Hospitals and blood banks need to send blood and medicines to clinics that bad roads cut off. We need a six-rotor delivery drone, which health services and their flight contractors will buy from us a few at a time.

One person loads a standard carton at the depot, without tools. At the clinic there may be nobody trained, so the carton must be left on the ground with no one near the rotors. It must never fall if power fails. Blood bags should lie level in cruising flight. The crew must be able to stop the rotors by hand and from a distance. Between sites the drone travels in a van.

We are a small metal and plastics workshop. We cannot lay up or cure laminates, and two fitters do all the assembly.

| Need | Target or limit |
|---|---|
| Yearly volume | 100 |
| Payload | 5.5 kg |
| Carton (given) | 400 × 320 × 220 mm |
| Mass with batteries, without cargo | at most 19.4 kg, to stay under 25 kg loaded |
| Supply | 44.4 V |
| Hover power with full payload | at most 2,900 W |
| Full thrust | 87 N at each rotor |
| Hovering time with full payload | 25 min, with a fifth of the charge left |
| Landing pad | 3 m square |
| Stowed in the van | 2,100 × 1,800 × 650 mm |
| Carton's fall at delivery | at most 350 mm |
| Hard landing | 3 g |
| Weather | rain showers |
| Selling price | about 30,000 dollars |
| Tooling | at most 10,000 dollars in all |

# The design

**What the rotors must lift**

At the mass limit the loaded drone weighs 24.9 kg, so each rotor lifts 24.9 × 9.81 / 6 = 40.7 N in hover. I count on 60 % efficiency from battery to air. A 30 inch propeller sweeps 0.456 m². Its ideal power is 40.7^1.5 / √(2 × 1.225 × 0.456) = 246 W, so six draw 6 × 246 / 0.6 = 2,460 W. With 22 inch propellers the same sum gives about 3,350 W, which breaks the limit. With 36 inch ones the drone would be about 2,860 mm wide and leave 70 mm a side on the pad. I take 30 inch: 2,502 mm over the discs, and 249 mm a side.

Four rotors stand 870 mm from the centre and the two rear ones 820 mm. The closest discs are 820 − 762 = 58 mm apart.

**Four packs beside the carton**

Loaded, the drone weighs 25.7 kg by my estimate and draws 2,580 W in hover. For 25 min that takes 1,075 Wh, or 1,344 Wh with a fifth left over. Four packs of 8 Ah hold 4 × 8 × 44.4 = 1,421 Wh and weigh 6.9 kg. Four of 11 Ah would last the 25 min even at 2,900 W, but they weigh 9.5 kg, and the drone is too heavy as it is. The packs stand in pairs on each side of the bay, so the balance hardly changes when the carton leaves.

**A frame with a hole in its middle**

The carton has to pass right through the frame. A single 2.7 mm plate would be far too limp round such an opening. The same metal as two plates, 1.5 and 1.2 mm thick and 46 mm apart, is about 900 times as stiff in bending: (1.5 × 1.2 / 2.7) × 47.35² against 2.7³ / 12. That holds only while something carries shear between them, so eight 1 mm webs are tabbed and bonded into both plates, and sixteen spacers clamp them. Thrust at the rim presses the upper plate, which is therefore the thicker.

Carbon laminate would be lighter, but we cannot make it. Plates and webs are laser-cut 7075 aluminium; the plates' holes for the arm blocks' spigots are reamed in a jig.

**Arms that fold for the van**

The open drone measures about 2,230 by 2,502 mm and does not fit the van. Arms that unplug would mean six power connectors to mate at each site. Hinged arms keep their wires whole.

Full thrust bends the joint by 87 N × 0.452 m = 39 N m. Each yoke sits between two lugs on two upright steel pins, 52 mm apart. With the lugs' centres 38 mm apart, each pin bears 39 / 0.038 / 2 = 0.51 kN at each lug. Taking out one pin, with a spanner, frees the arm to turn 90° about the other, whose disc spring holds it folded.

The arm is a 7075 tube, 25 × 1 mm. At the yoke's mouth it sees 87 × 408 / 435 = 82 MPa and bends 5 mm over its length. A 20 mm tube would bend twice as much. Yokes and motor mounts are milled from 6061 and bonded on; hollow dowels in reamed holes set the motor upright during bonding.

**Motors and blades**

Torque follows thrust. Direct-drive motors of 100 rpm/V give 2.8 N m at 87 N and 3,600 rpm. They are rated at 1.8 N m continuously.

The folding carbon blades are bought in balanced pairs. Taking a 42 g blade's centre of mass as 170 mm from the axis, it pulls about 1 kN at full speed. The 5 mm pivot's shoulder is held in both the cap and the hub, so its thread carries none of this: 1,000 / (2 × 19.6) = 26 MPa. Bending across the gap governs, at about 170 MPa against a yield of 1,080 MPa for 12.9 steel.

**A pod that tilts, and a carton that drops**

The drone leans forward to cruise. I set the pod 10° nose-up, so that the carton lies level at that lean. A levelling cradle would add a drive and take height. The price is a carton that lies tilted while the drone hovers or is parked.

A winch could lower the carton, but it adds a cord that can snag. Two belly doors are simpler. The carton stands on a spar on each door, only 12 mm inboard of the pivot, so half the payload turns a door with 27 N × 12 mm = 0.32 N m. A load at mid-door would give about 2.2 N m. Each door has its own servo, rated at 1.05 N m, and its crank leans on a stop about 7° past dead centre. The load pushes it harder on to the stop, so the doors stay shut without power.

The carton falls 233 mm at its rear edge and 302 mm at its front, and the drone climbs away from it. The open doors clear the ground by about 70 mm. Plastic guides leave 4.5 mm a side for a bulging carton.

**Legs and skids**

The legs are flat oval 6061 tubes. Their 21° splay widens the stance from about 480 mm at the frame to 764 mm at the skids. Each is a single tube from skid to frame. Printed corners join them to the skids, and one bolt in double shear holds each leg, so a skid frame comes off whole.

**Shells within the tooling money**

An injection mould for a shell nearly 800 mm across would swallow the tooling allowance. Belly, deck, lid and covers are vacuum-formed ABS, 1 to 1.2 mm thick, routed and painted. Brackets, the lid's hinge and the cases of its latches are printed in PA12, which needs no tools. Such thin skin cannot carry the hinge's moment, so ribs under the lid take it. Foam tape seals lid and hatches, rubber strips lap the seam, and the pod drains below.

**Power, wires and stopping**

Full power is about 160 A, or 40 A from each pack, through 90 A plugs and 80 A fuses. The distribution board feeds six 60 A speed controllers through 40 A fuses. Phase wires run inside the arm tubes, with a loop of slack at each fold.

A button in the tail cover, below the propellers, switches off the drives; the pilot's radio works the same switch. On the flight controller, the supply, drive and service ports have plugs of their own, because swapping these could damage units. On the distribution board, a sense lead in a stop socket could harm the processor, so the stop sockets have five ways and the six-way sense plug does not enter them.

**Assembly and service**

1. Screw arm blocks, leg forks and spacers to the lower plate; fit the speed controllers; bond in the webs and close with the upper plate.
2. Fit the boards, then hang the finished bay and its doors.
3. Add belly, skid frames, deck and covers.
4. Pin on the arms, test each motor's direction, then fit the blades and, last, the lid.

Packs and carton go in through the lid, which has two thumb latches. The speed controllers are reached with covers, skid frames and belly off.

**Check against the brief**

- **Mass: missed.** I estimate 20.2 kg with wires, so 25.7 kg loaded. Under 25 kg it may carry only about 4.8 kg. Packs of 11 Ah would add another 9.5 × 3 / 11 = 2.6 kg. Bought carbon plates and tubes must save the last 0.8 kg and whatever the tail boom and the lid's stay add; whether they can is still to be worked out.
- **Payload, 5.5 kg:** the bay and doors are sized for it; flight at 25.7 kg is to be tested. Full thrust is 522 / 252 = 2.1 times that weight.
- **Carton:** met; the guides leave 409 × 329 mm, and the lid's ribs pass about 18 mm above it.
- **Supply, 44.4 V:** met, 12 cells × 3.7 V in each pack, with the packs in parallel.
- **Hover power:** at 25.7 kg each rotor lifts 42.0 N, so the estimate is 6 × 42.0^1.5 / √(2 × 1.225 × 0.456) / 0.6 = 2,580 W, within the limit; to be tested. At 24.9 kg it falls to 2,460 W.
- **Hovering time:** 1,421 × 0.8 / 2,580 = 0.44 h, or about 26 min, by the same estimate. At 2,900 W the packs would last only 23.5 min, so tests must show a hover power below 2,720 W.
- **Thrust, 87 N:** the arms bear it on paper, at 82 MPa against a yield of about 500 MPa, but fatigue at their dowel holes is still to be worked out. The plates' margin against buckling is an estimated 1.7; to be tested.
- **Motor heat:** hover needs 2.8 × 42.0 / 87 = 1.4 N m against 1.8 rated.
- **Pad:** the drone fits, 2,502 mm over the discs, but landing tests must show that it comes down within 249 mm of the centre; the tail boom's length is still to be checked against it.
- **Van:** met, about 1,900 × 1,640 × 585 mm with the blades folded.
- **Fall:** met, 302 mm at most.
- **Level carton:** to be tested; it holds only at a 10° lean.
- **Loading without tools:** met by one person; the two latches, 644 mm apart, each slide 8 mm under a thumb, and the carton is set in by hand.
- **Carton held without power:** the cranks' stops hold it at rest; to be tested with bounces.
- **Stopping from afar:** provided; to be tested.
- **Stopping by hand:** missed while the rotors turn. The button lies about 0.7 m in from the propellers' outer edge, so it is safe to reach only when they stand still. It must move to a detachable tail boom that passes below the discs and ends beyond them; its safe reach and added mass are still to be worked out. The boom, the lid's stay and the carbon parts are not in the model yet; the first two, the clinic's fence and the mass hold up its release.
- **3 g landing and rain:** to be tested. The arm notches, vents and door gaps stay open, so both boards are to be varnished, all but their sockets and the faces and threads of the power terminals, before they go in; the model's assembly order still lacks that step.
- **Volume:** nothing needs a hard mould, which suits 100 a year. Whether two fitters can assemble that many isn't shown; the hours for each drone must be added up.
- **Price and tooling:** not costed; bought parts, workshop hours and forming moulds must still be priced. Formed shells, printed brackets and laser-cut plates keep the tooling cheap.

Other weak spots: the propellers turn only 440 mm above the ground, so the clinic's pad needs a fence, set far enough back that a drone landing off centre cannot strike it, with a gate that only the crew can open before the drone has left. How far back is to be settled by landing tests, and the buyers have yet to agree to build it. An open lid stands only about 7 m/s of wind from the nose before it moves and can strike the loader, so it needs a locking stay; the wind that this must bear and its grip on the thin lid are still to be worked out.

design.py (build123d, millimetres) builds the pieces and their assembly, and ends with product, the parts list, where each made piece names the folder of its shop programs. Its other words: bodies: what moves as one, the first standing still; joins: how the copies of a body hold; joints: a tree, each at 0 in the pose drawn; stops: copies that meet at the end of a range; loops: pins that close a linkage; springs: their two ends; cables: drawn only; order: each copy with the way it comes from, and how far; show: about six seconds of the product at work; carries: the load of its use; yearly: how many are made in a year; spec: the ratings, loads, sizes and flows of such a product; drives: what moves each axis; tools: tool points with their payload; balances: it walks, flies, swims or balances. Part 1 of 4:

FILE: design.py
"""Six-rotor medical delivery drone. The nose is at -x, port at -y; the pod is pitched nose-up, so that it flies level."""
import math
from functools import cache

from build123d import *


# ---- Rotor layout: arm 1 is starboard rear, the others follow anticlockwise
ARM_Z = 388
BEARINGS = [30 + 60 * k for k in range(6)]
LONG_REACH, SHORT_REACH = 870, 820
REACH = [SHORT_REACH, *[LONG_REACH] * 4, SHORT_REACH]
HINGE_R = 418
ROTOR_TURN = [58, 10, 8, -6, -7, -5]
BLADE_FOLD = [(89, -89), (0, 0), (0, 0), (7, -3), (-2, 6), (0, 0)]

POD_Z, POD_PITCH = 410, 10
SKIN, SEAM = 1, 0.3
PLAN = [385, 393, 412, 405, 396, 397, 405, 400, 398]  # radii at the seam, from tail to nose
DECK_LINE = [(0, 0), (2, 25), (12, 55), (48, 94), (100, 131), (165, 166)]  # inset from the plan, height
BELLY_LINE = [(0, 0), (3, -40), (13, -78), (42, -112), (85, -140), (125, -157)]
CROWN_LINE = [(-430, 20), (-340, 88), (-270, 121), (-180, 142), (-70, 148), (50, 143), (150, 128), (250, 104), (330, 80), (430, 44)]
CROWN_R, DRAFT = 2400, 0.06
FLOOR = BELLY_LINE[-1][1]
LID_SIDE = [(-341, 156), (-315, 215), (-275, 271), (-220, 319), (-154, 354), (-80, 375), (0, 382), (60, 382), (110, 377)]
LID_REAR = [(132, 364), (160, 321), (183, 262), (203, 150), (210, 0)]
LID_LIFT, LID_SKIN, LID_LAP, SEAL_W, SEAL_SQUEEZE = 2, 1.2, 12, 4, 1
COVER_LIFT, COVER_SKIN = 0.5, 1
COVER_WASHER = (7, 3.4, 0.6)  # fills and seals the gap under a cover at each screw
NOSE_HALF, NOSE_Z, NOSE_R = 292, (-44, 50), 38
TAIL_EDGE = [(346, -28), (341, -4), (328, 26), (305, 47), (252, 62)]  # y, z
TAIL_NOTCH_Y, TAIL_NOTCH_Z = (156, 252), 4
NOSE_HATCH, TAIL_HATCH = (510, -34, 38), (220, 42)  # width and heights of the openings under the covers
HATCH_SEAL = (2, 5, 0.8)  # foam tape: from the hatch's edge, width, thickness
NOTCH_GAP, ROUTER_R, LAMP_NOTCH = 2, 8, (12, 6)
LAMP_STATION = 122  # a station is a place round the plan, in degrees from the tail
SEAM_SEAL, SEAM_RUNS = (12, 1), {"Tail": (55, 75), "Rear": (77, 84), "Front": (96.5, 120.5), "Nose": (123.5, 136.5)}  # height, thickness; stations
CAMERA_Z, CAMERA_HOLE = -94, 20
VENT_X, VENT_Y, VENT = (-150, -134, -118, -102, 40, 56, 72, 88), 212, (8, 40)  # cooling air
LIDAR_AT, LIDAR_HOLE, LIDAR_PITCH = (-48, 232), 22, 32
SHELL_SCREWS = {"Nose": (138, 22, -12), "Side": (76, 13, -13), "Tail": (52, 16, -14)}  # station, two heights
BOSS_D, BOSS_GAP, LAMP_GAP, WEB_IN, WEB_T, FOOT_T, FOOT_HOLES = 9, 0.12, 0.6, 13, 4, 9, (-11, 11)

PLATE_T, LOWER_T, SHEAR_T, FRAME_H = 1.5, 1.2, 1, 46  # upper plate, which flight presses; lower plate, which it pulls; shear webs
LOWER_TOP, UPPER_UNDER = ARM_Z - FRAME_H / 2, ARM_Z + FRAME_H / 2
LOWER_UNDER, UPPER_TOP = LOWER_TOP - LOWER_T, UPPER_UNDER + PLATE_T
PLATE_EDGE = [(338, 108), (342, 151), (302, 222), (270, 278), (226, 302), (112, 366), (42, 372), (-42, 372), (-128, 358), (-204, 316), (-272, 268), (-302, 222), (-342, 151), (-350, 92)]
BAY_OPENING, BAY_RELIEF = (-251, 204), (26, 6)
SIDE_WINDOWS = [[(-212, 190), (-120, 190), (-120, 296), (-160, 296), (-212, 262)], [(122, 190), (214, 190), (214, 258), (170, 300), (122, 300)]]
SOCKET_WINDOW = [(176, 190), (214, 190), (214, 258), (176, 290)]
SERVO_WINDOW, BOARD_WINDOW, NOSE_WINDOW = (272, 76, 84, 42), (284, 0, 64, 56), (-297, 0, 34, 40)  # x, y, length, width
AIR_HOLES = {True: [(-88, 339, 26), (-140, 325, 30), (80, 340, 32), (135, 322, 36), (233, 270, 28), (243, 138, 52), (-283, 112, 34), (-240, 200, 26)],
             False: [(58, 338, 26), (135, 326, 34), (-160, 318, 24), (-324, 95, 30), (-243, 196, 24), (243, 194, 24)]}  # in the upper and the lower plate
SPACERS = [(-335, 45), (-263, 22), (-190, 296), (-115, 247), (115, 247), (190, 306), (215, 62), (322, 98)]  # they clamp the webs between the plates
SPACER_FLATS = 6
BULKHEAD_X, BULKHEAD_L, SIDE_WEB_Y, WEB_HOLES, TAB, TAB_PLAY = (-258, 210), 290, 178.6, (30, 40), 20, 0.2  # holes: diameter, pitch
CLEAR = {3: 3.4, 4: 4.5, 5: 5.5}
PITCH = {3: 0.5, 4: 0.7, 5: 0.8, 8: 1.25}
PILOT = 2.3  # for 2.9 thread-forming screws

# ---- Arm joint, from the line through its two pins
BLOCK_BACK, BLOCK_W, BLOCK_FACE, BLOCK_WALL, POST = -84, 76, -9.1, 1.5, 8
BLOCK_POSTS = [(u, side * (BLOCK_W - POST) / 2) for u in (BLOCK_BACK + POST / 2, -52) for side in (1, -1)]
SPIGOT, SPIGOT_PLAY, SIDE_HOLE = (6, 1.1), 0.1, (18, -9)  # on the front posts, for the plates; way for the leads through the side walls
LUG_T, LUG_OUT, PIN_V, PIN_D, PIN_END, PIN_PLAY = 7.5, 10, 26, 8, 6, 0.04
EAR_R, EAR_T, YOKE_H, YOKE_CORE = 9, 4.5, 30.6, 32
SLEEVE_D, SLEEVE_FLATS, SLEEVE_END, SOCKET_FLOOR, LEAD_HOLE = 30, 28.6, 44, -6, 20
TUBE_D, TUBE_WALL, GLUE_LINE = 25, 1, 0.1
ROOT_BOLT, TIP_BOLT, DOWEL = 28, -62, (5, 3.2)  # hollow dowels round the cross bolts set the motor upright in the bonded sockets
LINER = (22.6, 1.2, 17)  # flange, its thickness, bore
PIN_HEAD, PIN_GRIP, PIN_SEAT, PIN_THREAD, RELIEF, FOLD = (10, 5), 34.3, 9.6, 20.5, (3.9, 1.5), 90  # head across flats; lengths from the pin's step
LOCK_NUT, KNURL = (8.7, 5, 6.4, 0.9), 0.08  # body and shank of a clinch nut, and what its knurl bites
LEAD_IN = 0.5

# ---- Motor mount, motor and propeller, from the rotor's axis
DISH_D, DISH_Z, MOUNT_X, MOUNT_FLOOR, MOUNT_NOSE = 70, (2, 7), (-80, -36), -50, -47
MOTOR_LEAD, MOTOR_LEAD_HOLE, LEAD_SLOT, WIRE_Y = (5, 3.5), 12, (-36, -21, 12.4), 6.3  # way for the phase wires
MOTOR_PCD, BELL_D, BELL_Z, SEAT_D, SEAT_Z, SEAT_PCD, SEAT_PILOT = 36, 92, (9, 27), 32, 34, 23, 10
BASE_T, SHAFT_D, TEETH, MOTOR_BEARING, BEARING_Z = 7, 12, 36, (24, 6), (1, 20)  # bearings 6901
HUB_L, HUB_W, HUB_T, HUB_GAP, HUB_POST, HUB_BORE, CAP_T, PIVOT_R, PIVOT_D = 70, 30, 6.5, 9.5, 23, 16, 2.5, 22, 5
HUB_BOSS, PIVOT_SEAT, REAMED = (10, 3.5), 2, 0.05  # bosses for the pivots' threads, how deep their shoulders sit in the hub, and a shoulder's play in its hole
ROOT_W, ROOT_T, ROOT_L, BLADE_EDGE, BLADE_SWING = 20, 6.4, 20, 0.9, 91
LARGE_WASHER, WAVE_WASHER = (15, 5.3, 1.2), (10, 5.3, 0.5)  # ISO 7093 and DIN 137 for M5
BLADE_ROWS = [  # from the pivot: leading edge, trailing edge, pitch angle, thickness, camber
    (14, 8.5, -8.5, 0, 6.2, 0), (42, 11.5, -13.5, 11, 4.8, 0.4), (76, 15.5, -21, 20, 4.2, 1.2), (114, 17.5, -24.5, 19, 4.1, 1.6), (160, 17.5, -24.5, 15, 3.8, 1.6),
    (210, 16, -21.5, 12.5, 3.3, 1.3), (260, 13.5, -17.5, 10.5, 2.8, 1), (310, 10.5, -12.5, 9, 2.2, 0.7), (359, 6, -7, 7.5, 1.6, 0.4)]

SKID_D, SKID_WALL, TRACK, SPLAY = 30, 1, 764, 21
LEG_W, LEG_T, LEG_WALL, LEG_R = 40, 20, 1, 9.5
LEGS = {"Front": (-298, 7.5, 248, 92), "Rear": (252, 0, 135, 120)}  # foot x, rake, middle and length of the knee
CORNER_R, CORNER_RISE, CORNER_WALL, SPIGOT_L = 24, 20, 4, 30
LEG_SPAN = (ARM_Z - SKID_D / 2) / math.cos(math.radians(SPLAY))
LEG_TOP, LEG_BOLT, LEG_PLAY, HEAD_HOLE = 9, -5, 0.3, 8.6
LEG_SLIP, LEG_COLLAR, COLLAR_PLAY = {"Front": 10, "Rear": 0}, (3, 0.5, 6), 0.15  # a skid frame goes in as a whole, so its raked leg needs longer holes; collar: rim, gap, height
LEG_SLEEVE, PRINT_PLAY = (10, 6, LEG_T - 2 * LEG_WALL - 0.2), 0.25
FORK_L, FORK_WEBS, FORK_FLANGE, FORK_FEET, FORK_R = 38, (6, 3), 6, (-25, 33), 4.2
FORK_UP, FORK_DOWN = [(-14, -8), (14, -8)], [(0, -19), (0, 27)]
KNEE_WALL, KNEE_T, KNEE_W, KNEE_SPLIT, PEG_D = 2.5, 8, (76, 58), 0.3, 4
WHIP_D, WHIP_L, WHIP_LEAN, WHIP_OFF, COAX_HOLE = 6, 125, 8, 21, 6

# ---- Bay and belly doors, in the pod's frame
PARCEL, PARCEL_WALL = (400, 320, 220), 4
BAY_X, BAY_L, BAY_W, BAY_TOP, WALL_T = -20, 414, 334, 55, 0.8
GUIDE, GUIDE_LEAD, GUIDE_X, GUIDE_Y, GUIDE_Z = (8, 170, 2.5), (15, 1.5), 118, 80, -40  # they leave 4.5 a side round the carton
SIGHT_Z, SIGHT_HOLE, PARCEL_SENSOR = -138, 6, (14, 18, 8)
BAR, CORNER_L, HANGER, HANGER_X, HANGER_Z = 10, 40, 10, (-170, 165), (-8, 8)
DOOR_T, DOOR_PIVOT, DOOR_HEEL, DOOR_GAP = 0.8, (162, -145.5), 171, 1.5
SPAR, SPAR_WALL, SPAR_R, SPAR_Y, SPAR_L, DROP = 8, 1, 0.5, 150, 442, 235  # the parcel stands on two spars, from flange to flange, close to the doors' pivots
SPAR_NOTCH = (27, 6.5)  # in the end walls' lower corners
CORNER_HOLES = (5, 24, 34)  # pivot, side wall, end wall
CORNER_Z = DOOR_PIVOT[1] - CORNER_HOLES[0]
DOOR_HALF = BAY_L / 2 + WALL_T + BAR + 5.4  # to the outside of its flanges
DOOR_ARM, DOOR_ARM_ANGLE, LINK_L, LINK_W, LINK_T, LINK_ANGLE, LINK_PIN = 40, 10, 75, 10, 2.5, 140, 4
CRANK_R, CRANK_W, CRANK_T, PAST_CENTRE, CRANK_SWING = 32, 8, 4.5, 10, 142
SERVO = (40.4, 20, 10, 26.7, 10.1)  # standard servo: length, width, above and below the ears, axis from its end
SERVO_EARS, SERVO_FACE = [(x, y) for x in (-34.85, 14.65) for y in (-5, 5)], 16.6
SERVO_FEET = [(x, y) for x in (-18, -36) for y in (-22, 22)]

# ---- Lid hinge and latches
LID_SWING = 110
LID_PIVOT, NECK_Y, NECK_T, NECK_R, NECK_FROM, NECK_ARM = (-356, 45), 110, 12, (62, 80), -70, 15
LID_SCREWS, LID_INSERT = [(-315, 160), (-266, 158)], (4, 5)
LID_PAD, LID_PAD_T, LID_TIE = ((-321, -257), (102, 167)), 6, 8
CHEEK_T, NECK_PLAY, FRICTION_D, LID_STOP, POST_HOLES, MAGNET_AT, BOND = 3.5, 0.8, (20, 14), (22, 8), (12, 28), 22, 0.1
DISC, DISC_FITTED = (15, 5.2, 0.7, 1.25), 0.85  # DIN 2093: outside, bore, thickness, free height
LID_DISC, LID_DISC_FITTED = (15, 5.2, 0.5, 1), 0.6  # softer than the arms', so that the hinge lets the lid lie on its seal
RIB_T, RIB_Y, RIB_FOOT, RIB_NOSE = 3, LID_PAD[1][0], [(-300, 86), (130, 106)], [(-256, 117), (-300, 100)]  # ribs under the lid: outer face; lower edge, and upper edge under the yoke
RIB_SCREWS, RIB_HOLES, RIB_HOLES_AT = [(-293, 94), (-264, 105)], (24, 40, 6), (-100, 119)  # holes: diameter, pitch, count
CROSS_RIB_L, CROSS_RIB_LEAN, RIB_TAB, RIB_TAB_UP, RIB_PLAY = 580, 11, 10, 12, 0.6  # it stands square to the crown, between the latches
LATCH_AT, LATCH_X, LATCH_W, LATCH_H, SLIDER_H, LATCH_TRAVEL = (142, 322), (-34, 15.5), 22, 8.5, 4, 8
BOLT_D, BOLT_Z, BOLT_X, BOLT_SCREW, SPRING_SEAT, KEEPER_X, KEEPER_H, RAMP = 5, 4.3, (-14, 21), -8, -31, (17, 31), 14, 25  # sprung bolt

# ---- Equipment
GNSS_AT, GNSS_D, GNSS_Z, GNSS_HOLES = (247, 196), 32, (448, 512), (-11, 11)
COLLAR = (42, 31, 3)
LOOM_CLIP, CLIP_X, LANE_Y, CHANNEL_Y = (10, 11.6, 23.5, 1.5), (-130, 0, 110), 174.5, 173  # signal leads on the frame, supply leads inside it
STUD, LAMP_NECK = (8, 10), 2  # thread and length of the inserts for antennas and lamps
STUD_PLUG, COAX_PLUG, COUPLING, COUPLING_AT = (5, 6, 6.2, 12), (2.4, 3, 3.6, 7), (14, 8, 8), (186, 184.5)  # plugs: nose and body
PACK, PACK_Y, PAD_T, STRAP_X, STRAP_W = (206, 61, 67), (216, 278), 2, (-55, 55), 20
WELL_Y = (PACK_Y[0] - PACK[1] / 2, PACK_Y[1] + PACK[1] / 2)
SOCKET_AT, SOCKET_PITCH = [(148, 212), (148, 266)], 32  # XT90
ESC, ESC_PITCH, ESC_VENT, ESC_AT = (67, 38, 18), 50, 30, [(265, 153, 30), (-96, 337, 10), (-281, 83, 90)]
POWER_AT, POWER_BOARD, POWER_HOLES, STANDOFF, BOARD_T, DRIVER_HOLE = (275, 0), (110, 110), (98, 98), 10, 1.6, 7
OUTLET_X, FEED_AT, SENSE_AT, STOP_AT = (-22, 0, 22), [(36, -14), (36, 0), (36, 14)], (49, 0), (49, 15)
TERMINAL_X, TERMINAL_Y, TERMINAL, BARRIER = (4, -16), 7, (10, 10, 8), (2, 44, 20)  # plus and minus; each pole has one terminal for the two packs of each side
LUG, LUG_BARREL, LUG_FAN = (9, 1), (5.6, 11, 20), 18  # ring and its thickness; barrel: diameter, from, to
OUTLET_PINS, FEED_PINS, TERMINAL_PINS = (7.2, 42), 5, 4.435  # XT60: pitch and place; XT30 and REDCUBE terminal: pitch
PILOT_AT, PILOT_BOARD, PILOT_HOLES, DAMPER = (-297, 0), (64, 80), (54, 70), (10, 15)
PORTS = {"drives": (13, 35), "antenna": (0, 35), "lamp": (-13, 35), "supply": (20, 26), "sense": (6.5, 26), "radio": (-6.5, 26), "lid": (-19.5, 26)}  # starboard
PORT_TWINS = {"sense": "range", "radio": "modem", "lid": "service"}  # those that differ to port
SIGNAL_PLUG, FEED_PLUG = (10.7, 4.2, 7.3), (10.2, 5.2, 16)  # JST GH with six ways, XT30
OWN_PLUGS = {"drives": "Pulse connector", "supply": "Supply connector", "service": "Service connector"}  # a swap with these ports would do harm, so each has a plug of its own
PULSE_PLUG, SUPPLY_PLUG, SERVICE_SOCKET = (12, *SIGNAL_PLUG[1:]), (13.2, *SIGNAL_PLUG[1:]), (8, 2.9, 4.3)  # JST GH with seven ways and with eight, JST SH with six
STOP_PLUG = (9.5, *SIGNAL_PLUG[1:])  # JST GH with five ways: the six-way sense plug does not enter a stop socket
REGULATOR, REGULATOR_AT, MODULE_PITCH = (24, 45, 12), [(236, -52), (236, 0), (236, 52)], 32
MODEM, MODEM_AT, RADIO, RADIO_AT, CAMERA_X = (60, 36, 14), (-304, -70), (22, 34, 9), (-320, 70), -333
BUTTON_Z, BUTTON_D, BUTTON_SAG = 20, 16, 0.5  # in the tail cover, under the rotors' plane; the curve of the skin across its nut
SIDES = (1, -1)  # starboard, port
X, Y, Z = Vector(1, 0, 0), Vector(0, 1, 0), Vector(0, 0, 1)
BOTTOM = (Align.CENTER, Align.CENTER, Align.MIN)
TOP = (Align.CENTER, Align.CENTER, Align.MAX)


# ======== Frames and small geometry
def facing(point, way):
    return Location(Plane(point, z_dir=way))


def axis_of(place, way=Z):
    return (place * Pos(way)).position - place.position


def polar(length, angle):
    return Vector(length, 0).rotate(Axis.Z, angle)


def both(points):
    return [(p[0], side * p[1]) for side in SIDES for p in points]


def corners(length, width):
    return both([(length / 2, width / 2), (-length / 2, width / 2)])


def span(x, y, z):
    return Solid.make_box(x[1] - x[0], y[1] - y[0], z[1] - z[0], Plane((x[0], y[0], z[0])))


def rod(place, d, depth, above=0.0):
    """A cylinder that goes down from a place."""
    return Solid.make_cylinder(d / 2, depth + above, Plane((0, 0, -depth))).moved(place)


def blind_thread(place, d, depth):
    return [rod(place, d, depth), rod(place, d - PITCH[d], depth + 2 * PITCH[d])]


def lead_in(place, d, size=LEAD_IN):
    return Solid.make_cone(d / 2, d / 2 + size, size, Plane((0, 0, -size))).moved(place)


def mirrored(piece):
    with BuildPart() as twin:
        add(piece.mirror(Plane.XZ))
    return twin.part


def flipped(place):
    """The port twin of a starboard place."""
    plane = Plane(place)
    over = lambda v: Vector(v.X, -v.Y, v.Z)
    return Location(Plane(over(plane.origin), over(plane.x_dir), over(plane.z_dir)))


def pair(place):
    return [place, flipped(place)]


POD = Pos(0, 0, POD_Z) * Rot(0, POD_PITCH, 0)
IN_POD = POD.inverse()
UNDER = Rot(180, 0, 0)
ARMS = [Rot(0, 0, b) * Pos(HINGE_R, 0, ARM_Z) for b in BEARINGS]
MOUNTS = [Rot(0, 0, b) * Pos(r, 0, ARM_Z) for b, r in zip(BEARINGS, REACH)]
MOTORS = [m * Pos(0, 0, DISH_Z[1]) for m in MOUNTS]
BELLS = [m * Rot(0, 0, t) for m, t in zip(MOTORS, ROTOR_TURN)]
HUBS = [b * Pos(0, 0, SEAT_Z) for b in BELLS]
BLADES = [[h * Rot(0, 0, 180 * i) * Pos(PIVOT_R, 0, HUB_T + LARGE_WASHER[2] + ROOT_T / 2) * Rot(0, 0, fold[i]) for i in (0, 1)] for h, fold in zip(HUBS, BLADE_FOLD)]
MOTOR_HOLES = [polar(MOTOR_PCD / 2, 45 + 90 * k) for k in range(4)]
SEAT_HOLES = [polar(SEAT_PCD / 2, 45 + 90 * k) for k in range(4)]


def skid_frame(side):
    return Pos(0, side * TRACK / 2, SKID_D / 2) * Rot(side * SPLAY, 0, 0)


def leg_frame(end, side):
    """At the foot, z up the leg."""
    return skid_frame(side) * Pos(LEGS[end][0], 0, 0) * Rot(0, LEGS[end][1], 0)


def leg_length(end):
    return LEG_SPAN / math.cos(math.radians(LEGS[end][1]))


def corner_reach(end):
    return CORNER_R * math.tan(math.radians(45 + LEGS[end][1] / 2))


def outward(side):
    return Rot(0, 0, 90 - 90 * side)


LEG_ENDS = [(end, side) for end in LEGS for side in SIDES]
FORKS = [Pos((leg_frame(e, s) * Pos(0, 0, leg_length(e))).position) * outward(s) for e, s in LEG_ENDS]
FORK_BOLT = Rot(SPLAY, 0, 0) * Pos(0, 0, LEG_BOLT) * facing((0, LEG_T / 2, 0), Y)  # its head fits the outer web like a dowel, and clamps the leg on the inner one
FORK_TAPS = [Pos(*p, FRAME_H / 2) for p in FORK_UP] + [Pos(*p, -FRAME_H / 2) * UNDER for p in FORK_DOWN]
KNEES = {(e, s): leg_frame(e, s) * Pos(0, 0, LEGS[e][2]) * outward(s) for e, s in LEG_ENDS}
WHIP = Pos(0, WHIP_OFF, 10 - LEGS["Rear"][3] / 2) * Rot(-WHIP_LEAN, 0, 0)


# ======== The pod's surface
@cache
def plan_curve():
    radii = PLAN + PLAN[-2:0:-1]
    return Edge.make_spline([polar(r, 360 * k / len(radii)) for k, r in enumerate(radii)], periodic=True)


@cache
def side_curve(up):
    line = DECK_LINE if up > 0 else BELLY_LINE
    return Edge.make_spline([Vector(-inset, z) for inset, z in line], tangents=[Vector(-DRAFT, up), Vector(line[-2][0] - line[-1][0], line[-1][1] - line[-2][1])])


def beside(curve, u, off):
    way = curve % u
    return curve @ u + Vector(way.Y, -way.X) * off


def waterline(out, z, count=32):
    return Wire(Edge.make_spline([beside(plan_curve(), k / count, out) + Z * z for k in range(count)], periodic=True, parameters=list(range(count + 1))))


def flank(up, off, past, count=14):
    """Lofted waterlines above or below the seam, standing off the skin, and running on past the seam."""
    curve = side_curve(up)
    points = [beside(curve, k / count, off * up) for k in range(count + 1)]
    points[0] += (curve % 0) * ((-up * past - points[0].Y) / (curve % 0).Y)
    if up < 0:
        points[-1] += (curve % 1) * ((FLOOR - off - points[-1].Y) / (curve % 1).Y)
    return Solid.make_loft([waterline(p.X, p.Y) for p in points])


@cache
def lower_body(off=0.0, past=0.0):
    return flank(-1, off, past)


@cache
def upper_body(off=0.0, past=0.0):
    """The flank, cut off by the shallow crown; they meet in the lid's crease."""
    curve = Edge.make_spline([Vector(*p) for p in CROWN_LINE])
    ridge = [Vector(p.X, 0, p.Y) for p in (beside(curve, k / 16, -off) for k in range(17))]
    rim = Wire([Edge.make_spline(ridge), *Wire.make_polygon([ridge[-1], (ridge[-1].X, 0, -100), (ridge[0].X, 0, -100), ridge[0]], close=False).edges()])
    keel = Axis((0, 0, -CROWN_R), X)
    return (flank(1, off, past) & Solid.revolve(Face(rim).rotate(keel, -12), 24, keel)).solid()


def on_skin(station, z, off=0.0):
    """A place on the starboard flank, z along the normal."""
    up, low, high = 1 if z > 0 else -1, 0.0, 1.0
    curve = side_curve(up)
    for _ in range(24):
        mid = (low + high) / 2
        low, high = (mid, high) if abs((curve @ mid).Y) < abs(z) else (low, mid)
    a, b = (beside(curve, low, d * up) for d in (off, off + 1))
    if z == 0:
        a, b = Vector(off, 0), Vector(off + 1, 0)
    here, there = (beside(plan_curve(), station / 360, p.X) + Z * p.Y for p in (a, b))
    return Location(Plane(here, plan_curve() % (station / 360), there - here))


@cache
def latch_frame():
    point, normal = upper_body(LID_LIFT + LID_SKIN).find_intersection_points(Axis((*LATCH_AT, 300), -Z))[0]
    return Location(Plane(point, X - normal * normal.X, normal))


@cache
def lid_plan(inset=0.0):
    with BuildSketch(mode=Mode.PRIVATE) as plan:
        with BuildLine():
            Line((LID_SIDE[0][0], 0), LID_SIDE[0])
            side = Spline(*LID_SIDE)
            rear = Spline(*LID_REAR, tangents=[(0.62, -0.78), (0, -1)])
            Spline(LID_SIDE[-1], LID_REAR[0], tangents=[side % 1, rear % 0])
            mirror(about=Plane.XZ)
        make_face()
        if inset:
            offset(amount=-inset)
        if inset > 0:
            fillet([v for v in plan.vertices() if v.X < LID_SIDE[1][0] and abs(v.Y) > 1], 30)
    return plan.face()


def upright(face, low=10, high=200):
    return Solid.extrude(face.moved(Pos(0, 0, low)), Z * (high - low))


def arm_notch(k, up):
    """Room for a root block, open toward the shell's rim."""
    half, high = BLOCK_W / 2 + NOTCH_GAP, FRAME_H / 2 + NOTCH_GAP
    return span((-70, 30), (-half, half), (-200, high) if up > 0 else (-high, 200)).moved(IN_POD * ARMS[k])


def lamp_notches():
    return [span((-LAMP_NOTCH[0] / 2, LAMP_NOTCH[0] / 2), (-LAMP_NOTCH[1], LAMP_NOTCH[1]), (-10, 10)).moved(p) for p in pair(on_skin(LAMP_STATION, 0))]


def shell_holes(up, names=SHELL_SCREWS):
    return [p for name in names for z in SHELL_SCREWS[name][1:] if z * up >= 0 for p in pair(on_skin(SHELL_SCREWS[name][0], z))]


def leg_hole(end, rim=1.5):
    with BuildSketch(mode=Mode.PRIVATE) as hole:
        with Locations((LEG_SLIP[end] / 2, 0)):
            SlotOverall(LEG_W + LEG_SLIP[end] + 2 * rim, LEG_T + 2 * rim)
    return hole.face()


@cache
def belly_openings():
    with BuildSketch(mode=Mode.PRIVATE) as plan:
        with Locations((BAY_X - 1, 0)):
            RectangleRounded(2 * DOOR_HALF + 8, 2 * DOOR_HEEL + 12, 3.5)
        with Locations(*both([(x, VENT_Y) for x in VENT_X])):
            SlotOverall(VENT[1], VENT[0], rotation=90)
        with Locations(LIDAR_AT):
            Circle(LIDAR_HOLE / 2)
    return plan.faces()


LIDAR_HOLES = [Pos(LIDAR_AT[0] + s * LIDAR_PITCH / 2, LIDAR_AT[1], FLOOR) * UNDER for s in SIDES]
PLUG = (16, 20, 1.5, 9)  # hole plug: hole, head, its height, depth


def where_axis_leaves(body, place):
    """A place on the skin, z along its normal."""
    point, normal = max(body.find_intersection_points(Axis(place.position, axis_of(place))), key=lambda hit: hit[0].dot(axis_of(place)))
    return Location(Plane(point, normal.cross(axis_of(place)).cross(normal), normal))


@cache
def access_holes(up):
    """For the leg bolts: the front ones in the belly, the rear ones in the deck"""
    body, fork = (upper_body(), FORKS[2]) if up > 0 else (lower_body(), FORKS[0])
    return pair(where_axis_leaves(body, IN_POD * fork * FORK_BOLT))


@cache
def lid_screws():
    return [p for x, y in LID_SCREWS for p in pair(where_axis_leaves(upper_body(LID_LIFT + LID_SKIN), Pos(x, y)))]


def button_place(off=0.0):
    return on_skin(0, BUTTON_Z, COVER_LIFT + COVER_SKIN + off)


@cache
def make_belly():
    with BuildPart() as belly:
        add(lower_body())
        add(lower_body(-SKIN, 1), mode=Mode.SUBTRACT)
        split(bisect_by=Plane.XY.offset(-SEAM), keep=Keep.BOTTOM)
        add([arm_notch(k, -1) for k in range(1, 5)] + lamp_notches(), mode=Mode.SUBTRACT)
        add(span((-420, -250), (-NOSE_HATCH[0] / 2, NOSE_HATCH[0] / 2), (NOSE_HATCH[1], 10)), mode=Mode.SUBTRACT)
        add([upright(f, FLOOR - 5, FLOOR + 25) for f in belly_openings()], mode=Mode.SUBTRACT)
        add([upright(leg_hole(e), 200, leg_length(e) - 15).moved(IN_POD * leg_frame(e, s)) for e, s in LEG_ENDS], mode=Mode.SUBTRACT)
        add([rod(p, CLEAR[3], 4, 2) for p in shell_holes(-1) + LIDAR_HOLES], mode=Mode.SUBTRACT)
        add([rod(on_skin(180, CAMERA_Z), CAMERA_HOLE, 6, 2), *[rod(p, PLUG[0], 6, 2) for p in access_holes(-1)]], mode=Mode.SUBTRACT)
    return belly.part


@cache
def make_deck():
    with BuildPart() as deck:
        add(upper_body())
        add(upper_body(-SKIN, 1), mode=Mode.SUBTRACT)
        split(bisect_by=Plane.XY.offset(SEAM), keep=Keep.TOP)
        add(upright(lid_plan(LID_LAP)), mode=Mode.SUBTRACT)
        add([arm_notch(k, 1) for k in (0, 1, 4, 5)] + lamp_notches(), mode=Mode.SUBTRACT)
        add(span((-420, -250), (-NOSE_HATCH[0] / 2, NOSE_HATCH[0] / 2), (-10, NOSE_HATCH[2])), mode=Mode.SUBTRACT)
        add(span((300, 420), (-TAIL_HATCH[0] / 2, TAIL_HATCH[0] / 2), (-10, TAIL_HATCH[1])), mode=Mode.SUBTRACT)
        add([rod(IN_POD * Pos(*p, GNSS_Z[1]), GNSS_D + 2, 80) for p in both([GNSS_AT])], mode=Mode.SUBTRACT)
        add([rod(p, CLEAR[3], 4, 2) for p in shell_holes(1)] + [rod(p, PLUG[0], 6, 2) for p in access_holes(1)], mode=Mode.SUBTRACT)
    return deck.part


@cache
def make_lid():
    with BuildPart() as lid:
        add(upper_body(LID_LIFT + LID_SKIN))
        add(upper_body(LID_LIFT, 1), mode=Mode.SUBTRACT)
        add(upright(lid_plan()), mode=Mode.INTERSECT)
        add([rod(p, CLEAR[4], 4, 2) for p in lid_screws()], mode=Mode.SUBTRACT)
    return lid.part


@cache
def make_lid_seal():
    with BuildPart() as seal:  # soft foam tape, squeezed by a third
        add(upper_body(LID_LIFT + SEAL_SQUEEZE))
        add(upright(lid_plan(LID_LAP - SEAL_W - 2)), mode=Mode.INTERSECT)
        add(upright(lid_plan(LID_LAP - 2), 0, 210), mode=Mode.SUBTRACT)
        add(upper_body(), mode=Mode.SUBTRACT)
    return seal.part


@cache
def collar_places():
    return pair(POD * where_axis_leaves(upper_body(), IN_POD * Pos(*GNSS_AT, GNSS_Z[0])))


@cache
def make_antenna_collar():
    slope = math.acos(abs(axis_of(collar_places()[0]).Z))
    with BuildPart() as collar:  # hugs an antenna on the deck and keeps the rain out
        with BuildSketch():
            Circle(COLLAR[0] / 2)
            with Locations((COLLAR[2] / 2 * math.tan(slope), 0)):
                Ellipse(COLLAR[1] / 2 / math.cos(slope), COLLAR[1] / 2, mode=Mode.SUBTRACT)
        extrude(amount=COLLAR[2])
    return collar.part


@cache
def cover_outline(name):
    """Seen along x, as y and z."""
    with BuildSketch(mode=Mode.PRIVATE) as outline:
        if name == "Nose":
            with Locations((0, sum(NOSE_Z) / 2)):
                RectangleRounded(2 * NOSE_HALF, NOSE_Z[1] - NOSE_Z[0], NOSE_R)
        else:
            (inner, outer), low, high = TAIL_NOTCH_Y, TAIL_EDGE[0][1], TAIL_EDGE[-1][1]
            with BuildLine():
                Line((0, low), TAIL_EDGE[0])
                Spline(*TAIL_EDGE)
                FilletPolyline(TAIL_EDGE[-1], (outer, TAIL_NOTCH_Z), (inner, TAIL_NOTCH_Z), (inner, high), (0, high), radius=ROUTER_R + 1)
                mirror(about=Plane.YZ)
            make_face()
    return outline.face()


@cache
def end_cover(name, way):
    band = Solid.extrude(cover_outline(name).moved(Location(Plane.YZ.offset(way * 150))), X * way * 300)
    with BuildPart() as cover:
        add([(half(COVER_LIFT + COVER_SKIN) & band) - half(COVER_LIFT, 1) for half in (upper_body, lower_body)])
        add([rod(p, CLEAR[3], 2, 4) for p in shell_holes(0, [name])], mode=Mode.SUBTRACT)
        if name == "Tail":
            add(rod(button_place(), BUTTON_D + 0.2, 4, 2), mode=Mode.SUBTRACT)
    return cover.part


@cache
def make_nose_cover():
    return end_cover("Nose", -1)


@cache
def make_tail_cover():
    return end_cover("Tail", 1)


@cache
def make_hatch_seal(way):
    (width, low, high), (off, wide, thick) = (TAIL_HATCH[0], 0, TAIL_HATCH[1]) if way > 0 else NOSE_HATCH, HATCH_SEAL
    with BuildSketch(mode=Mode.PRIVATE) as ring:
        with Locations((0, (low + high) / 2)):
            RectangleRounded(width + 2 * (off + wide), high - low + 2 * (off + wide), off + wide)
            RectangleRounded(width + 2 * off, high - low + 2 * off, off, mode=Mode.SUBTRACT)
    band = Solid.extrude(ring.face().moved(Location(Plane.YZ.offset(way * 150))), X * way * 300)
    with BuildPart() as seal:  # foam tape inside a cover, squeezed by a third round the hatch
        add([(half(COVER_LIFT) & band) - half(COVER_LIFT - thick, 1) for half in (upper_body, lower_body)])
    return seal.part


@cache
def make_seam_seal(name, count=8):
    (high, thick), (start, end) = SEAM_SEAL, SEAM_RUNS[name]
    outside = [(y, -SKIN - DRAFT * abs(y)) for y in (-high / 2, 0, high / 2)]
    section = outside + [(y, z - thick) for y, z in outside[::-1]]
    places = [on_skin(start + (end - start) * k / count, 0) for k in range(count + 1)]
    with BuildPart() as seal:  # stuck inside the belly's rim, it stands up behind the deck's
        add(Solid.make_loft([Wire.make_polygon([(0, y, z) for y, z in section]).moved(p) for p in places]))
    return seal.part


# ======== Brackets between frame and shells
BRACKETS = {"Nose": UPPER_TOP, "Lamp": UPPER_TOP, "Side": LOWER_TOP, "Tail": LOWER_TOP}  # the plate that each stands on
FOOT_REACH = {"Nose": 20, "Lamp": 19, "Side": 24, "Tail": 30}


def bracket_spots(name):
    station, *heights = SHELL_SCREWS.get(name, (LAMP_STATION, 0))
    return [POD * on_skin(station, z, -SKIN - (BOSS_GAP if z else LAMP_GAP)) for z in heights]


@cache
def bracket_frame(name):
    """On the plate, under the outer face of its web; x points to the shell."""
    spots = bracket_spots(name)
    middle = sum((p.position for p in spots), Vector()) / len(spots)
    way = sum((axis_of(p) for p in spots), Vector())
    way = Vector(way.X, way.Y).normalized()
    return Location(Plane(Vector(middle.X, middle.Y, BRACKETS[name]) - way * WEB_IN, way, Z))


def bracket_feet(name):
    return [Pos(-FOOT_REACH[name], y) for y in FOOT_HOLES]


def bracket(name):
    spots = [bracket_frame(name).inverse() * p for p in bracket_spots(name)]
    heights, half, back = [p.position.Z for p in spots], FOOT_HOLES[1] + 5, -FOOT_REACH[name] - 5
    with BuildPart() as piece:
        add(span((back, 0), (-half, half), (0, FOOT_T)))
        add(span((-WEB_T, 0), (-12, 12), (min(0, min(heights) - 7), max(heights) + 10)))
        with BuildSketch(Plane.XZ):
            Polygon((back + 2, FOOT_T), (-WEB_T, FOOT_T), (-WEB_T, max(heights) - 8), align=None)
        extrude(amount=1.5, both=True)
        add([rod(p, BOSS_D if len(spots) > 1 else 16, p.position.X + WEB_T / 2) for p in spots])
        add([rod(p, 4, 9) for p in spots] if len(spots) > 1 else [rod(spots[0], STUD[0] + 1, STUD[1] + 1), rod(spots[0], STUD[0] + 0.2, 30)], mode=Mode.SUBTRACT)
        add([rod(p * UNDER, PILOT, FOOT_T) for p in bracket_feet(name)], mode=Mode.SUBTRACT)
    return piece.part


@cache
def make_nose_bracket(side=1):
    return bracket("Nose") if side > 0 else mirrored(make_nose_bracket())


@cache
def make_side_bracket(side=1):
    return bracket("Side") if side > 0 else mirrored(make_side_bracket())


@cache
def make_tail_bracket(side=1):
    return bracket("Tail") if side > 0 else mirrored(make_tail_bracket())


@cache
def make_lamp_bracket():
    return bracket("Lamp")


@cache
def make_antenna_post():
    high = GNSS_Z[0] - UPPER_TOP
    with BuildPart() as post:
        with BuildSketch():
            SlotOverall(2 * GNSS_HOLES[1] + 12, 14)
        extrude(amount=FOOT_T)
        Cylinder(8, high, align=BOTTOM)
        with Locations((0, 0, high)):
            Cone(8, 13, 8, align=TOP)
        add([rod(Pos(0, 0, high), STUD[0] + 1, STUD[1] + 1), rod(Pos(0, 0, high), STUD[0] + 0.2, high), span((-3.5, 3.5), (-9, 9), (0, 23))], mode=Mode.SUBTRACT)  # the plug goes in by the slot
        add([rod(Pos(x, 0) * UNDER, PILOT, FOOT_T) for x in GNSS_HOLES], mode=Mode.SUBTRACT)
    return post.part


# ======== Lid hinge and latches
LID_AXIS = (POD * Pos(LID_PIVOT[0], 0, LID_PIVOT[1])).position
POST_H, POST_W = LID_AXIS.Z - UPPER_TOP, NECK_T + 2 * (NECK_PLAY + CHEEK_T)
HINGE_POSTS = [Pos(LID_AXIS.X, s * NECK_Y, UPPER_TOP) for s in SIDES]
MAGNET = Pos(LID_PIVOT[0], 0, LID_PIVOT[1]) * Rot(0, -NECK_FROM, 0) * facing((MAGNET_AT, NECK_Y - NECK_T / 2, 0), Y)
RIBS = [Location(Plane.XZ.offset(y)) for y in (-RIB_Y, RIB_Y - RIB_T)]
RIB_SEATS = [facing((x, s * RIB_Y, z), -Y * s) for s in SIDES for x, z in RIB_SCREWS]
CROSS_RIB = Pos(RIB_FOOT[1][0], 0, RIB_FOOT[1][1]) * Rot(0, CROSS_RIB_LEAN, 0) * Location(Plane.YZ)


@cache
def make_hinge_post():
    stop = Vector(0, POST_H) + Vector(LID_STOP[0], (NECK_ARM + LID_STOP[1]) / 2).rotate(Axis.Z, NECK_FROM + LID_SWING - POD_PITCH)
    with BuildPart() as post:
        with BuildSketch(Plane.XZ):
            Polygon((2, 0), (34, 0), (34, FOOT_T), (22, 16), (stop.X + 5, stop.Y), (stop.X - 4, stop.Y + 3), (-7, POST_H + 3), (-8, 45), align=None)
            with Locations((0, POST_H)):
                Circle(FRICTION_D[0] / 2 + 1)
            with Locations(stop):
                Circle(LID_STOP[1] / 2 + 1.5)
        extrude(amount=POST_W / 2, both=True)
        add(span((-20, 40), (-NECK_T / 2 - NECK_PLAY, NECK_T / 2 + NECK_PLAY), (POST_H - NECK_R[1] - 3, POST_H + 40)), mode=Mode.SUBTRACT)
        add([rod(facing((0, s * POST_W / 2, POST_H), Y * s), FRICTION_D[0], CHEEK_T + NECK_PLAY) for s in SIDES])  # a disc spring presses these rings on the yoke, just enough to bear the lid's weight
        add(rod(facing((0, NECK_T / 2 + NECK_PLAY, POST_H), Y), FRICTION_D[1], NECK_T + 2 * NECK_PLAY), mode=Mode.SUBTRACT)
        add(rod(facing((stop.X, POST_W / 2, stop.Y), Y), LID_STOP[1], POST_W))  # the open lid leans on this, past centre
        add(rod(facing((0, POST_W / 2, POST_H), Y), 5 + PRINT_PLAY, POST_W), mode=Mode.SUBTRACT)
        add([rod(Pos(x, 0) * UNDER, PILOT, 10) for x in POST_HOLES], mode=Mode.SUBTRACT)
    return post.part


@cache
def make_hinge_yoke():
    (front, back), (inner, outer) = LID_PAD
    with BuildPart() as yoke:  # two swan necks, each under a pad that the lid is screwed to
        add([span((front, back), sorted((s * inner, s * outer)), (60, 160)) for s in SIDES] + [span((back - LID_TIE, back), (-inner, inner), (60, 160))])
        add(upright(lid_plan(LID_LAP + 2)), mode=Mode.INTERSECT)
        add(upper_body(LID_LIFT - LID_PAD_T), mode=Mode.SUBTRACT)
        with BuildSketch(*[Plane.XZ.offset(s * NECK_Y) for s in SIDES]):
            Polygon((-300, 84), (back, 104), (back, 160), (-300, 160), align=None)
        extrude(amount=NECK_T / 3, both=True)
        add([rod(p, BOSS_D, NECK_T) for p in RIB_SEATS])
        with BuildSketch(*[Plane((LID_PIVOT[0], s * NECK_Y, LID_PIVOT[1]), X, -Y) for s in SIDES]):
            Circle(NECK_R[1])
            Circle(NECK_R[0], mode=Mode.SUBTRACT)
            Polygon((0, 0), polar(200, NECK_FROM), polar(200, 57), align=None, mode=Mode.INTERSECT)
            with Locations(Pos(polar((NECK_R[1] - NECK_ARM / 2 - 1) / 2, NECK_FROM))):
                SlotCenterToCenter(NECK_R[1] - NECK_ARM / 2 - 1, NECK_ARM, rotation=NECK_FROM)
            Circle(FRICTION_D[0] / 2)
            Circle(2.7, mode=Mode.SUBTRACT)
        extrude(amount=NECK_T / 2, both=True)
        add(upper_body(LID_LIFT - BOND, 40), mode=Mode.INTERSECT)
        add([rod(p, LID_INSERT[0] + 1, 12) for p in lid_screws()] + [rod(p, PILOT, 9) for p in RIB_SEATS], mode=Mode.SUBTRACT)
        add(rod(MAGNET * UNDER, 6 + PRINT_PLAY, 3), mode=Mode.SUBTRACT)
    return yoke.part


def under_lid(place):
    """The room under the lid, in the plane of a rib."""
    return upper_body(LID_LIFT).moved(place.inverse()).intersect(Plane.XY).faces()


@cache
def make_lid_rib():
    front, rear = RIB_FOOT
    with BuildPart() as rib:  # screwed to the yoke and cemented under the lid, it takes the hinge's moment off the skin
        with BuildSketch() as outline:
            Polygon(front, rear, Vector(rear) + polar(60, 90 - CROSS_RIB_LEAN), (RIB_NOSE[0][0], 160), *RIB_NOSE, align=None)
            fillet([v for v in outline.vertices() if v.X < 0], 2)
            add(under_lid(RIBS[0]), mode=Mode.INTERSECT)
            with Locations(Pos(rear) * Rot(0, 0, -CROSS_RIB_LEAN) * Pos(0, RIB_TAB_UP)):
                RectangleRounded(2 * RIB_T, RIB_TAB, 1)
            with Locations(RIB_HOLES_AT):
                with GridLocations(RIB_HOLES[1], 0, RIB_HOLES[2], 1):
                    Circle(RIB_HOLES[0] / 2, mode=Mode.SUBTRACT)
            with Locations(*RIB_SCREWS):
                Circle(1.6, mode=Mode.SUBTRACT)
        extrude(amount=RIB_T, dir=Z)
    return rib.part


@cache
def make_lid_cross_rib():
    with BuildPart() as rib:  # cemented on the tabs of the two long ribs and under the lid
        with BuildSketch():
            Rectangle(CROSS_RIB_L, 60, align=(Align.CENTER, Align.MIN))
            add(under_lid(CROSS_RIB), mode=Mode.INTERSECT)
            with Locations(*[(s * (RIB_Y - RIB_T / 2), RIB_TAB_UP) for s in SIDES]):
                Rectangle(RIB_T + RIB_PLAY, RIB_TAB + RIB_PLAY, mode=Mode.SUBTRACT)
        extrude(amount=RIB_T, dir=Z)
    return rib.part


@cache
def make_disc_spring(size):
    outside, bore, thick, high = size
    with BuildPart() as disc:  # drawn free
        with BuildSketch(Plane.XZ):
            Polygon((outside / 2, 0), (outside / 2, thick), (bore / 2, high), (bore / 2, high - thick), align=None)
        revolve(axis=Axis.Z)
    return disc.part


def along_latch(x):
    return facing((x, 0, BOLT_Z), X)

@cache
def make_latch_case(side=1):
    if side < 0:
        return mirrored(make_latch_case())
    with BuildPart() as case:
        add(span(LATCH_X, (-LATCH_W / 2, LATCH_W / 2), (-8, LATCH_H)))
        fillet(case.edges().filter_by(Axis.Z), 4)
        chamfer(case.edges().group_by(Axis.Z)[-1], 0.6)
        add(rod(along_latch(LATCH_X[1]), BOLT_D + 0.5, LATCH_X[1] - SPRING_SEAT), mode=Mode.SUBTRACT)
        add(lead_in(along_latch(LATCH_X[1]), BOLT_D + 0.5), mode=Mode.SUBTRACT)
        with BuildSketch(Plane.XY.offset(BOLT_Z)):
            with Locations((BOLT_SCREW - LATCH_TRAVEL / 2, 0)):
                Rectangle(LATCH_TRAVEL + 6, 5.6)
        extrude(amount=LATCH_H, mode=Mode.SUBTRACT)
        add(upper_body(LID_LIFT + LID_SKIN + BOND).moved(latch_frame().inverse()), mode=Mode.SUBTRACT)
    return case.part


@cache
def make_keeper(side=1):
    if side < 0:
        return mirrored(make_keeper())
    with BuildPart() as keeper:
        with BuildSketch(Plane.XZ):
            ramp = KEEPER_X[0] + (KEEPER_H - LATCH_H) * math.tan(math.radians(RAMP))
            Polygon((KEEPER_X[0], -14), (KEEPER_X[1] + 10, -14), (KEEPER_X[1] + 10, -3), (KEEPER_X[1] - 3, KEEPER_H), (ramp, KEEPER_H), (KEEPER_X[0], LATCH_H), align=None)
        extrude(amount=10, both=True)
        add(rod(along_latch(KEEPER_X[0]) * UNDER, BOLT_D + 0.5, 8), mode=Mode.SUBTRACT)
        add([room.moved(latch_frame().inverse()) for room in (upper_body(BOND), upright(lid_plan(-1)))], mode=Mode.SUBTRACT)
    return keeper.part


BOLT_L, BOLT_TIP, BOLT_HOLE = BOLT_X[1] - BOLT_X[0], 1.4, BOLT_SCREW - BOLT_X[0]
BOLT_NOSE = (BOLT_D - BOLT_TIP) / 2 * math.tan(math.radians(RAMP))  # its cone lies flat on the keeper's ramp


@cache
def make_latch_bolt():
    with BuildPart() as bolt:
        Cylinder(BOLT_D / 2, BOLT_L - BOLT_NOSE, align=BOTTOM)
        with Locations((0, 0, BOLT_L)):
            Cone(BOLT_D / 2, BOLT_TIP / 2, BOLT_NOSE, align=TOP)
        add(rod(facing((0, BOLT_D, BOLT_HOLE), Y), 3, 2 * BOLT_D), mode=Mode.SUBTRACT)
    return bolt.part


@cache
def make_latch_slider():
    foot = BOLT_Z + BOLT_D / 2 - LATCH_H
    with BuildPart() as slider:
        with BuildSketch(Plane.XY.offset(0.2)):
            RectangleRounded(20, 20, 3)
        extrude(amount=SLIDER_H - 0.2)
        with BuildSketch(Plane.XY.offset(SLIDER_H / 2)):
            with Locations((3, 0)):
                RectangleRounded(20, 14, 2)
        extrude(amount=SLIDER_H / 2, mode=Mode.SUBTRACT)  # thumb hollow
        add(span((-3, 3), (-2.6, 2.6), (foot, 1)))
        add(rod(Pos(0, 0, 6), 3.2, 10), mode=Mode.SUBTRACT)
    return slider.part


SPRING = {"wire": 0.5, "outer": 4.6, "active_coils": 12, "free_length": 21.5, "fitted_length": BOLT_X[0] - SPRING_SEAT}


@cache
def make_latch_spring():
    with BuildPart() as spring:
        Cylinder(SPRING["outer"] / 2, SPRING["fitted_length"], align=BOTTOM)
        Hole(SPRING["outer"] / 2 - SPRING["wire"])
    return spring.part


# ======== Arms
ROOF_Z, FACE_T, POCKET_R, BLOCK_TAP = FRAME_H / 2 - BLOCK_WALL, 3, 8.5, 10
ROOF_WINDOW, SCALLOP = (-90, -50, BLOCK_W - 2 * POST - 4), (-6, 26, 32)  # from, to, width
LUG_GAP, PIN_STEP = (-YOKE_H / 2, FRAME_H / 2 - LUG_T), EAR_T - YOKE_H / 2  # the step of each pin clamps the yoke's lower ear on the lower lug
POST_GAP_X = (BLOCK_POSTS[0][0] + BLOCK_POSTS[2][0]) / 2
SIDE_HOLES = [facing((POST_GAP_X, s * BLOCK_W / 2, SIDE_HOLE[1]), Y * s) for s in SIDES]


@cache
def make_root_block():
    half, front_post = BLOCK_W / 2, BLOCK_POSTS[2][0]
    with BuildPart() as block:
        add(span((BLOCK_BACK, LUG_OUT), (-half, half), (-FRAME_H / 2, FRAME_H / 2)))
        fillet(block.edges().filter_by(Axis.Z).group_by(Axis.X)[-1], 8)
        add(span((BLOCK_FACE, 20), (-50, 50), LUG_GAP), mode=Mode.SUBTRACT)
        with BuildSketch(Plane.XY.offset(ROOF_Z)) as room:
            Polygon(*both([(BLOCK_FACE - FACE_T, half - BLOCK_WALL)])[::-1], (front_post + POST / 2, half - BLOCK_WALL), (front_post + POST / 2, BLOCK_WALL - half), align=None)
            fillet(room.vertices(), POCKET_R)
            with Locations((-60, 0)):
                Rectangle(70, BLOCK_W - 2 * POST)
            with Locations((POST_GAP_X, 0)):
                RectangleRounded(front_post - BLOCK_POSTS[0][0] - POST, BLOCK_W - 2 * BLOCK_WALL, POCKET_R)
        extrude(amount=-FRAME_H, mode=Mode.SUBTRACT)
        with BuildSketch():
            for start, end, width in (ROOF_WINDOW, SCALLOP):
                with Locations(((start + end) / 2, 0)):
                    RectangleRounded(end - start, width, POCKET_R)
        extrude(amount=FRAME_H, both=True, mode=Mode.SUBTRACT)
        add([rod(facing((0, 0, 0), X), LEAD_HOLE, 20), *[rod(p, SIDE_HOLE[0], POST + 1) for p in SIDE_HOLES]], mode=Mode.SUBTRACT)
        for way in (Rot(), UNDER):
            add([rod(way * Pos(*p, FRAME_H / 2), SPIGOT[0] - SPIGOT_PLAY, 0, SPIGOT[1]) for p in BLOCK_POSTS[2:]])
        chamfer(block.edges().group_by(Axis.Z)[0] + block.edges().group_by(Axis.Z)[-1], 0.3)
        for way in (Rot(), UNDER):
            add([s for p in BLOCK_POSTS for s in blind_thread(way * Pos(*p, FRAME_H / 2 + SPIGOT[1]), 4, BLOCK_TAP + SPIGOT[1])], mode=Mode.SUBTRACT)
        for side in SIDES:
            mouth = Pos(0, side * PIN_V, FRAME_H / 2)
            add([rod(mouth, PIN_D, LUG_T), lead_in(mouth, PIN_D), rod(mouth, PIN_END, FRAME_H)], mode=Mode.SUBTRACT)
        add(rod(Pos(0, -PIN_V, -FRAME_H / 2) * UNDER, LOCK_NUT[2], LOCK_NUT[3] + 0.1), mode=Mode.SUBTRACT)
    return block.part


def sleeve_section():
    with BuildSketch(mode=Mode.PRIVATE) as section:
        Circle(SLEEVE_D / 2)
        Rectangle(SLEEVE_D + 2, SLEEVE_FLATS, mode=Mode.INTERSECT)
    return section.face()


def sleeve(start, end):
    return Solid.extrude(sleeve_section().moved(Location(Plane.YZ.offset(start))), X * (end - start))


@cache
def make_arm_yoke():
    with BuildPart() as yoke:
        with BuildSketch():
            SlotCenterToCenter(2 * PIN_V, 2 * EAR_R, rotation=90)
            Rectangle(EAR_R, 2 * (PIN_V + EAR_R), align=(Align.MIN, Align.CENTER))  # its corner stops the folded arm
        extrude(amount=YOKE_H / 2, both=True)
        with BuildSketch(Plane.YZ):
            with Locations(*[(s * (YOKE_CORE / 2 + 20), 0) for s in SIDES]):
                RectangleRounded(40, YOKE_H - 2 * EAR_T, 5.5)
        extrude(amount=2 * EAR_R, both=True, mode=Mode.SUBTRACT)
        add(sleeve(EAR_R, SLEEVE_END))
        mouth = facing((SLEEVE_END, 0, 0), X)
        add([rod(mouth, TUBE_D + GLUE_LINE, SLEEVE_END - SOCKET_FLOOR), lead_in(mouth, TUBE_D + GLUE_LINE), rod(mouth, LEAD_HOLE, 60)], mode=Mode.SUBTRACT)
        for side in SIDES:
            mouth = Pos(0, side * PIN_V, YOKE_H / 2)
            add([rod(mouth, PIN_D, YOKE_H / 2), lead_in(mouth, PIN_D), rod(mouth, PIN_END, YOKE_H)], mode=Mode.SUBTRACT)
        add(rod(Pos(ROOT_BOLT, 0, 20), DOWEL[0] + REAMED, 40), mode=Mode.SUBTRACT)
    return yoke.part


@cache
def make_lock_pin():
    """The hinge pin is its twin. Both ground shanks lie in reamed holes, so that the thread carries no shear."""
    with BuildPart() as pin:
        add(key_socket(PIN_GRIP + PIN_HEAD[1], *PIN_HEAD))
        Cylinder((PIN_D - PIN_PLAY) / 2, PIN_GRIP, align=BOTTOM)
        Cylinder((PIN_END - PIN_PLAY) / 2, PIN_SEAT, align=TOP)
        Cylinder(RELIEF[0] / 2, PIN_SEAT + RELIEF[1], align=TOP)
        with Locations((0, 0, -PIN_THREAD)):
            Cylinder(2.5, PIN_THREAD - PIN_SEAT - RELIEF[1], align=BOTTOM)
        chamfer(pin.edges().group_by(Axis.Z)[0], LEAD_IN)
    return pin.part


@cache
def make_lock_nut():
    body, high, shank, deep = LOCK_NUT
    with BuildPart() as nut:  # its nylon ring keeps the lock pin from turning
        Cylinder(body / 2, high, align=BOTTOM)
        chamfer(nut.edges().group_by(Axis.Z)[-1], 0.8)
        Cylinder((shank + KNURL) / 2, deep, align=TOP)
        Hole(2.5)
    return nut.part


@cache
def make_lead_liner():
    flange, thick, bore = LINER
    with BuildPart() as liner:  # the phase wires slide over its round lips as the arm folds
        Cylinder(flange / 2, thick, align=BOTTOM)
        Cylinder((LEAD_HOLE - PRINT_PLAY) / 2, FACE_T - 0.2, align=TOP)
        Hole(bore / 2)
        fillet(liner.edges().filter_by(GeomType.CIRCLE).group_by(SortBy.RADIUS)[0], 1)
    return liner.part


@cache
def make_arm_dowel():
    with BuildPart() as dowel:  # it also keeps the wires off the bolt's thread
        Cylinder(DOWEL[0] / 2, SLEEVE_FLATS)
        chamfer(dowel.edges().filter_by(GeomType.CIRCLE), 0.3)
        Hole(DOWEL[1] / 2)
    return dowel.part


def tube_length(reach):
    return reach + MOUNT_FLOOR - HINGE_R - SOCKET_FLOOR


def tube_holes(reach):
    return [ROOT_BOLT - SOCKET_FLOOR, tube_length(reach) + TIP_BOLT - MOUNT_FLOOR]


@cache
def make_arm_tube(reach=LONG_REACH):
    with BuildPart() as tube:
        with BuildSketch(Plane.YZ):
            Circle(TUBE_D / 2)
            Circle(TUBE_D / 2 - TUBE_WALL, mode=Mode.SUBTRACT)
        extrude(amount=tube_length(reach))
        add([rod(Pos(x, 0, TUBE_D), DOWEL[0] + REAMED, 2 * TUBE_D) for x in tube_holes(reach)], mode=Mode.SUBTRACT)
    return tube.part


KEEL_END = MOUNT_NOSE + SLEEVE_FLATS / 2 + DISH_Z[0]
DISH_HOLES = [((0, 0), 20), *[(tuple(polar(25, a))[:2], 12) for a in (0, 90, 270)]]


def lead_slot():
    with BuildSketch(mode=Mode.PRIVATE) as slot:
        with Locations((sum(LEAD_SLOT[:2]) / 2, MOTOR_LEAD[0])):
            RectangleRounded(LEAD_SLOT[1] - LEAD_SLOT[0], LEAD_SLOT[2], 3.2)
    return slot.face()


@cache
def make_motor_mount():
    with BuildPart() as mount:
        with BuildSketch(Plane.XY.offset(DISH_Z[0])) as dish:
            Circle(DISH_D / 2)
            Rectangle(-MOUNT_X[0], SLEEVE_D, align=(Align.MAX, Align.CENTER))
            fillet([v for v in dish.vertices() if -DISH_D / 2 < v.X < 0], 7)
            with Locations((MOUNT_X[1], 0)):
                Rectangle(DISH_D, DISH_D, align=(Align.MAX, Align.CENTER), mode=Mode.SUBTRACT)
        extrude(amount=DISH_Z[1] - DISH_Z[0])
        add([sleeve(*MOUNT_X), span((MOUNT_X[1], KEEL_END), (-SLEEVE_D / 2, SLEEVE_D / 2), (-SLEEVE_FLATS / 2, DISH_Z[0]))])
        with BuildSketch(Plane.XZ):
            Polygon((MOUNT_NOSE - 2, -SLEEVE_FLATS / 2 - 2), (KEEL_END + 2, -SLEEVE_FLATS / 2 - 2), (KEEL_END + 2, DISH_Z[0]), (KEEL_END, DISH_Z[0]), align=None)
        extrude(amount=SLEEVE_D, both=True, mode=Mode.SUBTRACT)
        mouth = facing((MOUNT_X[0], 0, 0), -X)
        add([rod(mouth, TUBE_D + GLUE_LINE, MOUNT_FLOOR - MOUNT_X[0]), lead_in(mouth, TUBE_D + GLUE_LINE)], mode=Mode.SUBTRACT)
        add(rod(facing((MOUNT_X[0], *MOTOR_LEAD), -X), MOTOR_LEAD_HOLE, MOUNT_X[1] + 4 - MOUNT_X[0]), mode=Mode.SUBTRACT)
        add(upright(lead_slot(), -SLEEVE_D, DISH_Z[1]), mode=Mode.SUBTRACT)
        add(rod(Pos(TIP_BOLT, 0, 20), DOWEL[0] + REAMED, 40), mode=Mode.SUBTRACT)
        add([rod(Pos(*p, DISH_Z[1]), d, 6) for p, d in DISH_HOLES + [((h.X, h.Y), CLEAR[4]) for h in MOTOR_HOLES]], mode=Mode.SUBTRACT)
    return mount.part


# ======== Motor and propeller
@cache
def make_motor_base():
    with BuildPart() as base:
        Cylinder(DISH_D / 2, BASE_T, align=BOTTOM)
        Cylinder(15, BEARING_Z[1] + MOTOR_BEARING[1], align=BOTTOM)
        with Locations((0, 0, 15)):
            Cylinder(28, 5, align=BOTTOM)
        add([rod(Pos(polar(26, 90 * k) + Z * BASE_T), 11, BASE_T) for k in (0, 1, 3)], mode=Mode.SUBTRACT)
        add([rod(Pos(h + Z * BASE_T), 4, BASE_T) for h in MOTOR_HOLES] + [rod(Pos(0, 0, 30), 20, 30)], mode=Mode.SUBTRACT)
        add([rod(Pos(0, 0, z + MOTOR_BEARING[1]), MOTOR_BEARING[0], MOTOR_BEARING[1] + 1) for z in BEARING_Z[:1]], mode=Mode.SUBTRACT)
        add(rod(Pos(0, 0, BEARING_Z[1] + MOTOR_BEARING[1]), *MOTOR_BEARING), mode=Mode.SUBTRACT)
    return base.part
